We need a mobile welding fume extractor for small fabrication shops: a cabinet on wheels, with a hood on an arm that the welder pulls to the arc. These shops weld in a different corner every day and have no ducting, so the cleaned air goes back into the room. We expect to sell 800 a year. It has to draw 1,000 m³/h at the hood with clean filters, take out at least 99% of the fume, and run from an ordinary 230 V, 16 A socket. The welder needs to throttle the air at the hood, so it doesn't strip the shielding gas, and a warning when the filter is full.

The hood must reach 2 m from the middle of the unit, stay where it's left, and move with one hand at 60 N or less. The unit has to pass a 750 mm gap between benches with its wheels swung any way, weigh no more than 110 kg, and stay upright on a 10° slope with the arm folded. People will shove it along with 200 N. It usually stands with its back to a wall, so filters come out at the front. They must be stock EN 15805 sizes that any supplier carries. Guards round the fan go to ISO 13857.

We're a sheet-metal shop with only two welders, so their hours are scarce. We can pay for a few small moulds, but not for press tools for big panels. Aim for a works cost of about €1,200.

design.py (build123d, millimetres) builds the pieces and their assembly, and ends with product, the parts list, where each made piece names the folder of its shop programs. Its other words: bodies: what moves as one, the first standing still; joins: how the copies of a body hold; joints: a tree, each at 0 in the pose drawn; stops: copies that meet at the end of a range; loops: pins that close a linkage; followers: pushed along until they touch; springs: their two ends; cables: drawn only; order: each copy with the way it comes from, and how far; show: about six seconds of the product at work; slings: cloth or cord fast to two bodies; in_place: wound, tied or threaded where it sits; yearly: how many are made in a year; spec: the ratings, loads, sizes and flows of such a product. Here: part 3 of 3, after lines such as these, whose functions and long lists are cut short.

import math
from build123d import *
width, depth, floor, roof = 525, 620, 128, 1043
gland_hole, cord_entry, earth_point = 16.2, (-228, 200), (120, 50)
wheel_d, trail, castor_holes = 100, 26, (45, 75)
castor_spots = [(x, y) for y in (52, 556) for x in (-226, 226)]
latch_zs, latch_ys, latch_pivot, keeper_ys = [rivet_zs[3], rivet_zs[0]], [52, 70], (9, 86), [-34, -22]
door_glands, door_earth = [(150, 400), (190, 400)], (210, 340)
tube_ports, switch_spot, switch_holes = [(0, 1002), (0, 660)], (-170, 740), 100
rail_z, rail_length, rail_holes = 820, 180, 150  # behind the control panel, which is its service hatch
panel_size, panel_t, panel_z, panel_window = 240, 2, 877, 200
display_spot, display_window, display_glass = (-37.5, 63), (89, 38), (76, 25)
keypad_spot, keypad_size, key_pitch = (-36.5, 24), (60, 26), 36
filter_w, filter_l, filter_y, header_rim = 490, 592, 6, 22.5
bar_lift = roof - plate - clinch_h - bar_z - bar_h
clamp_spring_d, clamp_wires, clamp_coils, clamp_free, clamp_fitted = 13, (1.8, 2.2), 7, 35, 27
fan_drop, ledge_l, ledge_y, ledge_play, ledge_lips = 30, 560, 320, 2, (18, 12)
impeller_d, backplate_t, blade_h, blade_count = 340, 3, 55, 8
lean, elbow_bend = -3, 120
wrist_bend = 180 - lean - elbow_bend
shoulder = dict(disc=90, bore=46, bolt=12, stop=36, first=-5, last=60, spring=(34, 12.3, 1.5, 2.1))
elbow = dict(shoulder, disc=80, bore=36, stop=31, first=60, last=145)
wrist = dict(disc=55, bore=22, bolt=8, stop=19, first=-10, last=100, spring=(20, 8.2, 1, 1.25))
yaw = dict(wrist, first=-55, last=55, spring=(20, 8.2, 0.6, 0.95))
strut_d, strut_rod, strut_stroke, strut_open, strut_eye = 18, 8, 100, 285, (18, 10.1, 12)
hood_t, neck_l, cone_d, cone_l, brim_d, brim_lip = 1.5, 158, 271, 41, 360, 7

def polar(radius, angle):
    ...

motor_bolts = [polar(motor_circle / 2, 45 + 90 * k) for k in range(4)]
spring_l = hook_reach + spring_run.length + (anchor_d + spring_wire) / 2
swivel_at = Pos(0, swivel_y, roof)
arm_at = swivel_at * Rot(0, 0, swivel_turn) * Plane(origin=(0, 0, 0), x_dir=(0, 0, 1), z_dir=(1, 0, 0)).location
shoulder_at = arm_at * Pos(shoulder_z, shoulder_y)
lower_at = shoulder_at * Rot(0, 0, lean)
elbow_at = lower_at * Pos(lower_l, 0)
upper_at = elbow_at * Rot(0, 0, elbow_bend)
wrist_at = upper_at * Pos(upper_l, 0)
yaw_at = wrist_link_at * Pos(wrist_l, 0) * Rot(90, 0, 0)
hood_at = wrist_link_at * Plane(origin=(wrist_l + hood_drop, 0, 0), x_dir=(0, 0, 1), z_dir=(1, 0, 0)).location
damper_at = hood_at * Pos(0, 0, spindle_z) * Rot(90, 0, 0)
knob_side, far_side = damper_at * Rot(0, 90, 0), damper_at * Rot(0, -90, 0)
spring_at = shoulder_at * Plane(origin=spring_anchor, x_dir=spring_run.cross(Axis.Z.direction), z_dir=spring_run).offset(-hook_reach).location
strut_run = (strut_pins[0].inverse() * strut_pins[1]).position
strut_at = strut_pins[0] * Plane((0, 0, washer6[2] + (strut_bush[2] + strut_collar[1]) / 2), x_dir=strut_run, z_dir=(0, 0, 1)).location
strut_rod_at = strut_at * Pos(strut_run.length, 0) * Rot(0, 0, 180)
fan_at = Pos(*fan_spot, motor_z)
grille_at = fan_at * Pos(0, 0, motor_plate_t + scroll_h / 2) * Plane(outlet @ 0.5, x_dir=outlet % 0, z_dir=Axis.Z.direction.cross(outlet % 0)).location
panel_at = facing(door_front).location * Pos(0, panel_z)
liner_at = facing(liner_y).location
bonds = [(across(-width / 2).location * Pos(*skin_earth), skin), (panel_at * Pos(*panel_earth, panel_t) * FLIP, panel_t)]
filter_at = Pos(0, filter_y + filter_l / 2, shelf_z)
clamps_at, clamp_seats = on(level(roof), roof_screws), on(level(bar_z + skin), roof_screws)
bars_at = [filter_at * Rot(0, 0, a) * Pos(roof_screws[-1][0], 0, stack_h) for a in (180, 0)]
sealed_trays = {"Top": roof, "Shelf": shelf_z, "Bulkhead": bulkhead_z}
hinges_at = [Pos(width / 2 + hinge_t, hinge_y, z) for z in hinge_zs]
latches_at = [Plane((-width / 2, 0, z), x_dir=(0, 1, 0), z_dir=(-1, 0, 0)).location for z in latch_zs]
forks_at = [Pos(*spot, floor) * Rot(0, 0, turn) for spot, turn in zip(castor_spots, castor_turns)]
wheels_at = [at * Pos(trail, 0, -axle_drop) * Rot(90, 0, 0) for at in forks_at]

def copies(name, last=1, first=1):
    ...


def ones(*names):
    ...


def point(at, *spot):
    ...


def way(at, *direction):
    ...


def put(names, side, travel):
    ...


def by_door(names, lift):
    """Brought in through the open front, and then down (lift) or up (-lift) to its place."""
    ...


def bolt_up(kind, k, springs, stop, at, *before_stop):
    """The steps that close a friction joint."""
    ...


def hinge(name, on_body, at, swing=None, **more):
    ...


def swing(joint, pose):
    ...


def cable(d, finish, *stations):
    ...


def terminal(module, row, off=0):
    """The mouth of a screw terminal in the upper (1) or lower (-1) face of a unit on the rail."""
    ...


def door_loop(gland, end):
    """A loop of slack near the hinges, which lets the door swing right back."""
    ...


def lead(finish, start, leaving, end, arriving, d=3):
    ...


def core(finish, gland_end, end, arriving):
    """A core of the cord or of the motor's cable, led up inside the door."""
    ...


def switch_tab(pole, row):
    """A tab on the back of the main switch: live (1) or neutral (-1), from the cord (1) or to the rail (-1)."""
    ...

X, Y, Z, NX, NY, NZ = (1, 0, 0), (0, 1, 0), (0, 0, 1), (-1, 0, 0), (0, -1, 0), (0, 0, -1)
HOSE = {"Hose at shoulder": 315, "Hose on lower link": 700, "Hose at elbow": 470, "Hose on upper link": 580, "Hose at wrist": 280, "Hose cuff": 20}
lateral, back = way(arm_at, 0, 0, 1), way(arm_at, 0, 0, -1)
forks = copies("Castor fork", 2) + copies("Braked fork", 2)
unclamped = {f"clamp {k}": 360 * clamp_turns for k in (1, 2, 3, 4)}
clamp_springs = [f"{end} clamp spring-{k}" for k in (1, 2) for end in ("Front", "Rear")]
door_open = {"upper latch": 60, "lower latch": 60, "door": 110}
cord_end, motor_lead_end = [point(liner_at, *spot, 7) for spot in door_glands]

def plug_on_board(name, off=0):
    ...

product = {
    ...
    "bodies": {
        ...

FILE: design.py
        "hood": ones("Hood", "Guard", "Damper stop", "Grip", "Hood sleeve", "Hose cuff") + copies("Hood cheek", 2) + copies("Wrist disc", 4, 3) + copies("Thread-locked grip screw", 2)
        + copies("Wrist washer", 4, 3) + copies("Hood spring", 2) + ["Wrist bolt-2", "Wrist nut-2", "Stop bolt-4", "Stop nut-4", "Hose clip-2"],
        "damper": ones("Spindle", "Damper disc", "Friction washer", "Knob", "Knob pin") + copies("Thread-locked damper screw", 2)
        + copies("Spindle washer", 2) + copies("Spindle nut", 2),
    },

    "joins": [
        # Spot welds on laps, stitch welds elsewhere
        *[[a, b, "weld"] for a, others in {
            "Top-1": ones("Stiffener"), "Shelf-1": copies("Filter rail", 2) + ones("Filter stop"),
            "Bulkhead-1": ones("Inlet cone") + copies("Fan ledge", 2), "Inlet cone-1": ones("Inlet guard"),
            "Scroll-1": ones("Motor plate", "Fan plate"), "Outlet grille-1": ones("Motor plate", "Fan plate"),
            "Backplate-1": ones("Hub") + copies("Blade", blade_count), "Shroud-1": copies("Blade", blade_count),
            "Door skin-1": copies("Door cap", 2), "Door liner-1": copies("Liner rib", 2), "Spigot-1": ones("Spigot ring") + copies("Shoulder cheek", 2),
            "Lower link-1": copies("Spring lug", 2), "Spring seat-1": copies("Spring lug", 2), "Upper link-1": copies("Wrist cheek", 2) + ones("Strut lug"),
            "Wrist tongue-1": ["Wrist tongue-2"], "Hood-1": ones("Guard", "Damper stop") + copies("Hood cheek", 2)}.items() for b in others],
        *[[b, a, "press"] for a, others in {
            "Top-1": copies("Top nut", 4), "Fan plate-1": copies("Fan nut", 4), "Right side-1": copies("Hinge nut", 6),
            "Door skin-1": copies("Hinge nut", 12, 7) + copies("Panel nut", 8) + ["Door earth stud-1"],
            "Control panel-1": copies("Stud", 8) + copies("Light pipe", 3) + ["Panel earth stud-1"],
            "Handle elbow-1": ["Handle insert-1"], "Handle elbow-2": ["Handle insert-2"], "Handle tube-1": copies("Handle pin", 2),
            "Spindle-1": ones("Knob pin")}.items() for b in others],
        *[[a, b, "glue"] for a, b in (
            ("Lining-1", "Base-1"), ("Lining-2", "Rear panel-1"), ("Upright gasket-1", "Left side-1"), ("Upright gasket-2", "Right side-1"),
            ("Cross gasket-1", "Base-1"), ("Cross gasket-2", "Bulkhead-1"), ("Cross gasket-3", "Top-1"), ("Filter pad-1", "Door liner-1"),
            ("Keypad-1", "Control panel-1"), ("Side sealant-1", "Shelf-1"), ("Side sealant-2", "Shelf-1"), ("Rear sealant-1", "Shelf-1"))],
        *[[dab, f"{name}-1", "glue"] for k, name in enumerate(sealed_trays) for dab in copies("Corner sealant", 4 * k + 4, 4 * k + 1)],
        *[[f"{joint} disc-{k}", f"{joint} cheek-{k}", "glue"] for joint in ("Shoulder", "Elbow", "Wrist") for k in (1, 2)],
        *[[f"Wrist disc-{k + 2}", f"Hood cheek-{k}", "glue"] for k in (1, 2)],
        *[[unit, "DIN rail-1", "snap"] for unit in ones("Power supply", "Contactor", "Fuse holder", "Neutral terminal", "Earth terminal")],
        ["Main switch-1", "Door skin-1", "snap"],
        ["Hose clip-1", "Hose at shoulder-1", "clamp"], ["Hose clip-2", "Hose cuff-1", "clamp"],
        *[[a, b, "sew"] for a, b in zip(ones(*HOSE), ones(*HOSE)[1:])],  # one hose with no seam at these places
        # The sleeves are stretched on, and kept by the clips and ribs under them
        ["Base sleeve-1", "Hose at shoulder-1", "press"], ["Hood sleeve-1", "Hood-1", "press"],
    ],

    "joints": [
        hinge("swivel", "cabinet", swivel_at),
        # The nuts are set before the hose goes on; the springs only offset the weight, and the arm has no home
        hinge("shoulder", "swivel", shoulder_at, swing(shoulder, lean), holds_by=["Shoulder disc-1", "Shoulder tongue-1"], after={"elbow": -50}),
        hinge("elbow", "shoulder", elbow_at, swing(elbow, elbow_bend), holds_by=["Elbow disc-1", "Elbow tongue-1"], after={"shoulder": 0}),
        hinge("strut", "shoulder", strut_at),
        dict(name="strut rod", type="slide", on="strut", moves="strut rod", at=point(strut_rod_at), axis=way(strut_at, 1, 0, 0),
             range=[strut_open - strut_stroke - strut_run.length, strut_open - strut_run.length]),
        hinge("wrist", "elbow", wrist_at, swing(wrist, wrist_bend), holds_by=["Wrist disc-1", "Wrist tongue-1"]),
        hinge("hood", "wrist", yaw_at, swing(yaw, 0), holds_by=["Wrist disc-3", "Wrist tongue-2"]),
        hinge("damper", "hood", knob_side, [0, 90], holds_by=["Friction washer-1", "Hood-1"]),
        hinge("impeller", "cabinet", fan_at),
        # A latch stays shut past its dead centre, inside the bought unit
        *[hinge(name, "cabinet", at * Pos(latch_pivot[1], 0, latch_pivot[0]) * Rot(-90, 0, 0), [0, 60], holds_by=[f"Latch lever-{k}", f"Latch base-{k}"])
          for k, name, at in zip((1, 2), ("lower latch", "upper latch"), latches_at)],
        hinge("door", "cabinet", hinges_at[1], [0, 180], after={"upper latch": 60, "lower latch": 60}),
        *[dict(name=name, type="screw", on="cabinet", moves=name, at=point(at), axis=Z, pitch=1, range=[0, unclamped[name]],
               after={f"clamp {k + 1}": unclamped[name]} if k % 2 else {}) for k, name, at in zip((1, 2, 3, 4), unclamped, clamps_at)],
        *[dict(name=f"bar {k}", type="slide", on="cabinet", moves=f"bar {k}", at=point(at), axis=Z, range=[0, bar_lift]) for k, at in enumerate(bars_at, 1)],
        *[dict(name=name, type="slide", on="cabinet", moves=name, at=point(filter_at), axis=NY, range=[0, filter_l + 10], comes_out=True,
               after={**unclamped, **door_open}) for name in ("spark filter", "prefilter", "main filter")],
        *[hinge(f"castor {k}", "cabinet", at) for k, at in enumerate(forks_at, 1)],
        *[hinge(f"wheel {k}", f"castor {k}", at) for k, at in enumerate(wheels_at, 1)],
    ],
    "stops": [
        *[{"joint": name, "at": angle, "between": between} for name, ends, between in (
            ("shoulder", swing(shoulder, lean), ["Shoulder tongue-1", "Stop bolt-1"]), ("elbow", swing(elbow, elbow_bend), ["Elbow tongue-1", "Stop bolt-2"]),
            ("wrist", swing(wrist, wrist_bend), ["Wrist tongue-1", "Stop bolt-3"]), ("hood", swing(yaw, 0), ["Wrist tongue-2", "Stop bolt-4"])) for angle in ends],
        *[{"joint": "damper", "at": angle, "between": ["Damper disc-1", "Damper stop-1"]} for angle in (0, 90)],
        {"joint": "door", "at": 180, "between": ["Hinge door leaf-2", "Hinge fixed leaf-2"]},
    ],
    "loops": [{"between": ["strut rod", "elbow"], "at": point(strut_rod_at), "axis": lateral}],

    "followers": [{"joint": f"bar {k}", "between": [f"Pressure bar-{k}", f"Thread-locked clamp nut-{2 * k}"], "toward": -1} for k in (1, 2)],
    "springs": [
        {"copy": "Spring-1", "from": ["swivel", point(spring_at)], "to": ["shoulder", point(spring_at, 0, 0, spring_l)]},
        *[{"copy": copy, "from": [f"bar {1 + k // 2}", point(at)], "to": [f"clamp {1 + k}", point(at, 0, 0, clamp_fitted)]}
          for k, (copy, at) in enumerate(zip(clamp_springs, clamp_seats))],
    ],
    "slings": [["Hose at shoulder-1", "swivel", "shoulder"], ["Hose at elbow-1", "shoulder", "elbow"], ["Hose at wrist-1", "elbow", "hood"]],
    "cables": [
        # The cord is 5 m long; most of it is left out
        cable(9, "black rubber", ("cabinet", (-330, 840, 18.5), NY), ("cabinet", (-300, 740, 60), (0.3, -0.6, 0.7)),
              *[("cabinet", (cord_entry[0], depth + k, cord_entry[1]), NY) for k in (27, -20)], ("cabinet", (-150, 480, 156), (0.5, -0.85, 0)),
              ("cabinet", (90, 140, 156), X), *door_loop(door_glands[0], cord_end)),
        cable(9, "black rubber", ("cabinet", point(fan_at, 55, -95, -110), X), ("cabinet", (130, 200, 170), (0.7, -0.7, 0)), *door_loop(door_glands[1], motor_lead_end)),
        cable(3, "#b8c020 plastic", ("cabinet", (*earth_point, floor + 10), Z), ("cabinet", (door_earth[0], 150, 250), Z),
              ("door", point(liner_at, *door_earth, -3), NY)),
        # Ring terminals, ferrules and the board's plugs are left off the ends of the leads
        # Both poles pass the main switch and the contactor, since the plug goes in either way round
        core("brown plastic", cord_end, switch_tab(1, 1), NX),
        core("blue plastic", cord_end, switch_tab(-1, 1), NX),
        core("#b8c020 plastic", cord_end, terminal("earth", -1, -3), Z),
        lead("brown plastic", switch_tab(1, -1), X, terminal("fuse", -1), Z),
        lead("blue plastic", switch_tab(-1, -1), X, terminal("neutral", -1), Z),
        lead("brown plastic", terminal("fuse", 1, -3), Z, terminal("contactor", 1, 12), NZ),
        lead("blue plastic", terminal("neutral", 1, -3), Z, terminal("contactor", 1, 4), NZ),
        lead("brown plastic", terminal("fuse", 1, 3), Z, terminal("supply", 1, 4), NZ),
        lead("blue plastic", terminal("neutral", 1, 3), Z, terminal("supply", 1, -4), NZ),
        core("brown plastic", motor_lead_end, terminal("contactor", -1, 12), Z),
        core("blue plastic", motor_lead_end, terminal("contactor", -1, 4), Z),
        core("#b8c020 plastic", motor_lead_end, terminal("earth", -1, 3), Z),
        lead("#b8c020 plastic", terminal("earth", 1, 3), Z, point(liner_at, *door_earth, 9), Y),
        cable(3, "#b8c020 plastic", ("door", terminal("earth", 1, -3), Z), ("door", point(liner_at, -40, rail_z + 70, 85), NX), ("door", point(bonds[0][0], 0, 0, 9), NX)),
        lead("#b8c020 plastic", point(bonds[0][0], 0, 0, 9), X, point(bonds[1][0], 0, 0, 9), NY),
        *[lead(colour, terminal("supply", -1, 4 * k), NZ, plug_on_board("supply", 1.25 * k), Z, 1.6) for k, colour in ((-1, "red plastic"), (1, "black plastic"))],
        *[lead("red plastic", terminal("contactor", 1, 4 * k - 8), Z, plug_on_board("coil", k), Z, 1.6) for k in (-1, 1)],
        *[lead("white plastic", point(liner_at, switch_spot[0] + 4 * k, switch_spot[1], 52), NY, plug_on_board("switch", 2.5 * k), Z, 1.6) for k in (-1, 0, 1)],
        # The display's four cores and the keypad's three tracks run as one lead each
        lead("grey plastic", point(panel_at, display_spot[0] + 6, display_spot[1] + 18, -16), Z, plug_on_board("display"), NZ),
        lead("grey plastic", point(panel_at, *keypad_spot, panel_t), Y, plug_on_board("keypad"), X, 2),
        # These two are air tubes from the pressure switch to both sides of the filters
        *[cable(6, "white plastic", ("door", point(liner_at, switch_spot[0], switch_spot[1] + 55, rise), Z), ("door", point(liner_at, *port, 30), Y),
                ("door", point(liner_at, *port, -5), Y)) for port, rise in zip(tube_ports, (30, 12))],
    ],
    "order": [
        {"group": "top", "steps": [{"put": ones("Top")}, put(ones("Stiffener"), NZ, 40), put(copies("Top nut", 4), NZ, 40)]},
        {"group": "shelf", "steps": [{"put": ones("Shelf")}, put(copies("Filter rail", 2), Z, 20), put(ones("Filter stop"), Z, 120)]},
        {"group": "bulkhead", "steps": [{"put": ones("Bulkhead")}, put(ones("Inlet cone"), Z, 40), put(ones("Inlet guard"), Z, 20), put(copies("Fan ledge", 2), NZ, 40)]},
        {"group": "right side", "steps": [{"put": ones("Right side")}, put(copies("Hinge nut", 6), NX, 30)]},
        *[{"group": f"castor {k}", "steps": [{"put": [f"Castor plate-{k}", fork, f"Wheel disc-{k}", f"Tyre-{k}"]}]} for k, fork in enumerate(forks, 1)],
        {"put": ones("Base")}, put(["@right side"], X, 40), put(["@bulkhead"], NX, 40), put(["@shelf"], NX, 40), put(["@top"], Z, 40),
        put(ones("Left side"), NX, 40), put(ones("Rear panel"), Y, 40),
        put(copies("Wall rivet", 16), X, 20), put(copies("Wall rivet", 32, 17), NX, 20), put(copies("Wall rivet", 44, 33), Y, 20),
        {"put": copies("Corner sealant", 12), "in_place": "poured"}, {"put": copies("Side sealant", 2) + ones("Rear sealant"), "in_place": "poured"},
        # The shell is coated here
        *[put([f"@castor {k}"], NZ, 30) for k in (1, 2, 3, 4)],
        *[{"put": copies("Castor bolt", 16)[k::4], "path": [[0, 0, -22], [a * castor_holes[0], b * castor_holes[1], 0], [0, 0, -floor]]}
          for k, (a, b) in enumerate(((-1, -1), (-1, 1), (1, -1), (1, 1)))],
        *[{"put": copies("Castor nut", 4 * k, 4 * k - 3), "path": [[0, 0, 40], [-x / 4, 0, 0], [0, -depth - 30, 0]]} for k, (x, _) in enumerate(castor_spots, 1)],
        put(["Earth stud-2"], NZ, 20), by_door(["Earth nut-2"], 40), put(["Gland-3"], Y, 20), put(["Gland nut-3"], NY, 20),
        by_door(["Lining-1"], 40), {"put": ["Lining-2"], "path": [[0, -60, 0], [0, 0, -3], [0, -600, 0]]},
        # The impeller turns anticlockwise seen from above. Once coated it is balanced to G6.3 by clips on the blades
        {"group": "impeller", "steps": [{"put": ones("Backplate")}, put(ones("Hub"), NZ, 40), put(copies("Blade", blade_count), Z, 60), put(ones("Shroud"), Z, 30)]},
        {"group": "fan", "steps": [
            {"put": ones("Motor plate")}, put(ones("Scroll", "Outlet grille"), Z, 20), put(ones("Fan plate"), Z, 20), put(copies("Fan nut", 4), NZ, 20),
            put(ones("Motor", "Motor shaft"), NZ, 50), put(copies("Motor bolt", 4), Z, 40), put(ones("Key"), X, 10),
            *[{"put": [f"Motor nut-{k}"], "path": [[0, 0, -18], [*spot, 0]]} for k, spot in enumerate(motor_bolts, 1)],
            put(["@impeller"], Z, 130), put(ones("End washer"), Z, 90), put(ones("Thread-locked end screw"), Z, 100)]},
        by_door(["@fan"], -fan_drop), put(copies("Thread-locked fan screw", 4), Z, 50),
        {"group": "handle", "steps": [
            {"put": ["Handle elbow-1"]}, put(["Handle insert-1"], NZ, 20), put(ones("Handle tube"), NX, 40), put(["Handle elbow-2"], NX, 40),
            put(["Handle insert-2"], NZ, 20), put(copies("Handle pin", 2), NZ, 80)]},
        put(["@handle"], Z, 20), by_door(copies("Thread-locked handle bolt", 2), -40),
        put(copies("Upright gasket", 2), NY, 20), put(copies("Cross gasket", 3), NY, 20),
        {"group": "hood", "steps": [
            {"put": ones("Hood")}, put(copies("Hood cheek", 2), NZ, 290), put(ones("Damper stop"), NZ, 140), put(ones("Guard"), NZ, 60), put(copies("Wrist disc", 4, 3), Z, 60),
            put(ones("Grip"), way(hood_at, 0, 1, 0), 20), put(copies("Thread-locked grip screw", 2), way(hood_at, 0, -1, 0), 20),
            put(ones("Spindle"), lateral, 210), put(ones("Damper disc"), Z, 240), put(copies("Thread-locked damper screw", 2), way(damper_at, 0, 0, 1), 12),
            put(ones("Friction washer"), lateral, 30), put(["Spindle washer-1"], lateral, 30), put(["Spindle washer-2"], back, 30),
            put(["Spindle nut-1"], lateral, 30), put(["Spindle nut-2"], back, 30), put(ones("Knob"), lateral, 20), put(ones("Knob pin"), way(damper_at, 0, 0, 1), 20)]},
        {"group": "lower link", "steps": [
            {"put": ones("Lower link")}, put(["Spring lug-1"], lateral, 20), put(["Spring lug-2"], back, 20), put(ones("Spring seat"), way(lower_at, 0, -1, 0), 40),
            put(["Elbow cheek-1"], lateral, 20), put(["Strut screw-1"], back, 40), put(["Elbow cheek-2"], back, 20),
            put(ones("Shoulder tongue"), way(lower_at, -1, 0, 0), 100), put(ones("Link plug"), way(lower_at, 1, 0, 0), 220),
            put(copies("Link rivet", 2) + copies("Cheek rivet", 2), lateral, 50)]},
        {"group": "upper link", "steps": [
            {"put": ones("Upper link")}, put(["Wrist cheek-1", "Strut lug-1"], lateral, 20), put(["Wrist cheek-2"], back, 20), put(["Strut screw-2"], back, 50),
            put(ones("Elbow tongue"), way(upper_at, -1, 0, 0), 100), put(copies("Link rivet", 4, 3), lateral, 40)]},
        {"group": "spring", "steps": [
            {"put": ones("Spring")}, put(ones("Anchor bush"), lateral, 30), put(ones("Clevis"), way(lower_at, 1, 0, 0), 40),
            put(ones("Clevis bolt"), lateral, 40), put(ones("Clevis nut"), back, 20)]},
        *[{"group": f"bar {k}", "steps": [{"put": [f"Pressure bar-{k}"]}, put(clamp_springs[2 * k - 2:2 * k], way(at, -1, 0, 0), 30),
                                         *[put(copies(piece, 2 * k, 2 * k - 1), way(at, -1, 0, 0), 30) for piece in ("Clamp washer", "Thread-locked clamp nut")]]}
          for k, at in enumerate(bars_at, 1)],
        {"group": "wrist", "steps": [{"put": ["Wrist tongue-1"]}, put(["Wrist tongue-2"], NZ, 20)]},
        {"group": "arm", "steps": [
            {"put": ones("Spigot ring")}, put(ones("Spigot"), Z, 20), put(copies("Shoulder cheek", 2), Z, 130), put(ones("Swivel flange"), Z, 340),
            put(copies("Shoulder disc", 2), way(arm_at, 0, 1, 0), 130),
            put(["@lower link"], way(lower_at, 1, 0, 0), 150), put(["@spring"], way(arm_at, 0, -1, 0), 60),
            *bolt_up("Pivot", 1, copies("Pivot spring", 2), 1, shoulder_at), put(ones("Anchor bolt"), lateral, 60), put(ones("Anchor nut"), back, 20),
            put(ones("Rod lock nut"), way(lower_at, 0, -1, 0), 40), *[put(ones(piece), way(lower_at, 1, 0, 0), 300) for piece in ("Tension rod", "Tension washer", "Tension nut")],
            put(copies("Elbow disc", 2), Z, 100), put(["@upper link"], way(upper_at, 1, 0, 0), 100),
            # The gas spring goes on at its free length, with the links almost in line; the stop bolt then keeps it off the end of its stroke
            *bolt_up("Pivot", 2, copies("Pivot spring", 4, 3), 2, elbow_at, *[put(names, lateral, 40) for names in (
                copies("Strut washer", 2), copies("Strut bush", 2), ones("Strut tube", "Strut rod"), copies("Strut washer", 4, 3), copies("Strut nut", 2))]),
            put(copies("Wrist disc", 2), Z, 70), put(["@wrist"], NZ, 70), *bolt_up("Wrist", 1, copies("Wrist spring", 2), 3, wrist_at),
            put(["@hood"], NZ, 100), *bolt_up("Wrist", 2, copies("Hood spring", 2), 4, yaw_at),
            # Hose, clips and sleeves are slipped over the links before the hood goes on, and only drawn out to their seats here
            {"put": ones(*HOSE), "in_place": "threaded"}, {"put": copies("Hose clip", 2), "in_place": "opened"},
            {"put": ones("Base sleeve", "Hood sleeve"), "in_place": "threaded"}]},
        put(ones("Slide ring"), Z, 20), put(["@arm"], Z, 20),
        by_door(copies("Flange bolt", 8), -60),
        *[{"put": [f"{name}-{k}"], "path": [[0, 0, 26], [*polar(80, 45 * (k - 1)), 0]]} for name in ("Flange bush", "Flange washer", "Flange nut") for k in range(1, 9)],
        put(copies("Filter clamp screw", 4), Z, 70),
        *[{"put": [f"@bar {k}"], "path": [[0, 0, -40], way(at, -30, 0, 0), [0, -depth - 30, 0]]} for k, at in enumerate(bars_at, 1)],
        put(ones("Main filter", "Filter seal"), NY, 610), put(ones("Prefilter"), NY, 610), put(ones("Spark filter"), NY, 610),
        {"group": "panel", "steps": [
            {"put": ones("Control panel")}, put(copies("Stud", 8) + ["Panel earth stud-1"], NY, 20), put(copies("Light pipe", 3), NY, 20), put(ones("Keypad"), NY, 10),
            put(copies("Spacer", 8), Y, 20), put(ones("Display", "Display glass"), Y, 20), put(ones("Control board"), Y, 20),
            put(copies("Stud nut", 8) + ["Bonding nut-2"], Y, 12)]},
        {"group": "liner", "steps": [
            {"put": ones("Door liner")}, put(copies("Liner rib", 2), NY, 20), put(ones("DIN rail", "Pressure switch"), NY, 20), put(copies("Liner rivet", 4), NY, 20),
            *[put(ones(unit), NY, 20) for unit in ("Power supply", "Contactor", "Fuse holder", "Neutral terminal", "Earth terminal")],
            put(copies("Grommet", 2) + copies("Gland", 2) + ones("Earth stud", "Filter pad"), Y, 20), put(copies("Gland nut", 2) + ones("Earth nut"), NY, 20)]},
        {"group": "door", "steps": [
            {"put": ones("Door skin")}, put(["Door cap-1"], Z, 30), put(["Door cap-2"], NZ, 30), put(copies("Hinge nut", 12, 7), NX, 15), put(copies("Panel nut", 8), Y, 15),
            put(["Door earth stud-1"], NX, 20), put(["Bonding nut-1"], X, 12), put(ones("Main switch"), NX, 50),
            put(copies("Latch keeper", 2), NX, 20), put(copies("Keeper rivet", 4), NX, 20), put(["@panel"], NY, 30), put(copies("Thread-locked panel screw", 8), NY, 15),
            put(["@liner"], Y, 80), put(copies("Liner screw", 8), Y, 15)]},
        put(["@door"], NY, 30),
        *[put([f"Hinge fixed leaf-{k}", f"Hinge door leaf-{k}"], X, 20) for k in (1, 2, 3)], put(copies("Thread-locked hinge screw", 12), X, 20),
        *[put([f"Latch base-{k}", f"Latch lever-{k}"], NX, 20) for k in (1, 2)], put(copies("Latch rivet", 4), NX, 20),
        put(ones("Plug"), Y, 20),
    ],
    "show": [
        {"light": True, "seconds": 0.3},
        {"move": {"swivel": -35, "shoulder": 8, "elbow": -12, "wrist": 4, "impeller": 720}, "seconds": 1.5},
        {"move": {"damper": 90, "impeller": 1440}, "seconds": 0.7},
        {"move": {"swivel": 0, "shoulder": 0, "elbow": 0, "wrist": 0, "damper": 0, "impeller": 2160}, "seconds": 1.3},
        {"move": {"upper latch": 60, "lower latch": 60, **unclamped}, "seconds": 0.6},
        {"move": {"door": 110}, "seconds": 1.2},
        {"move": {"spark filter": 200, "prefilter": 260, "main filter": 320}, "seconds": 1},
    ],
    "spec": {
        "volts": 230, "watts": 1100, "rpm": 2800,
        # From the hood to the fan's outlet; beyond it the air spreads to all the louvres
        "flows": [{"of": "air", "in": point(hood_at, 0, 45, neck_l - 20), "out": point(grille_at, 60, 0, -30), "open": {"damper": 0}}],
        "loads": [{"on": "Grip-1", "newtons": 60, "way": NZ}, {"on": "Handle tube-1", "newtons": 200, "way": NY}],
    },
}
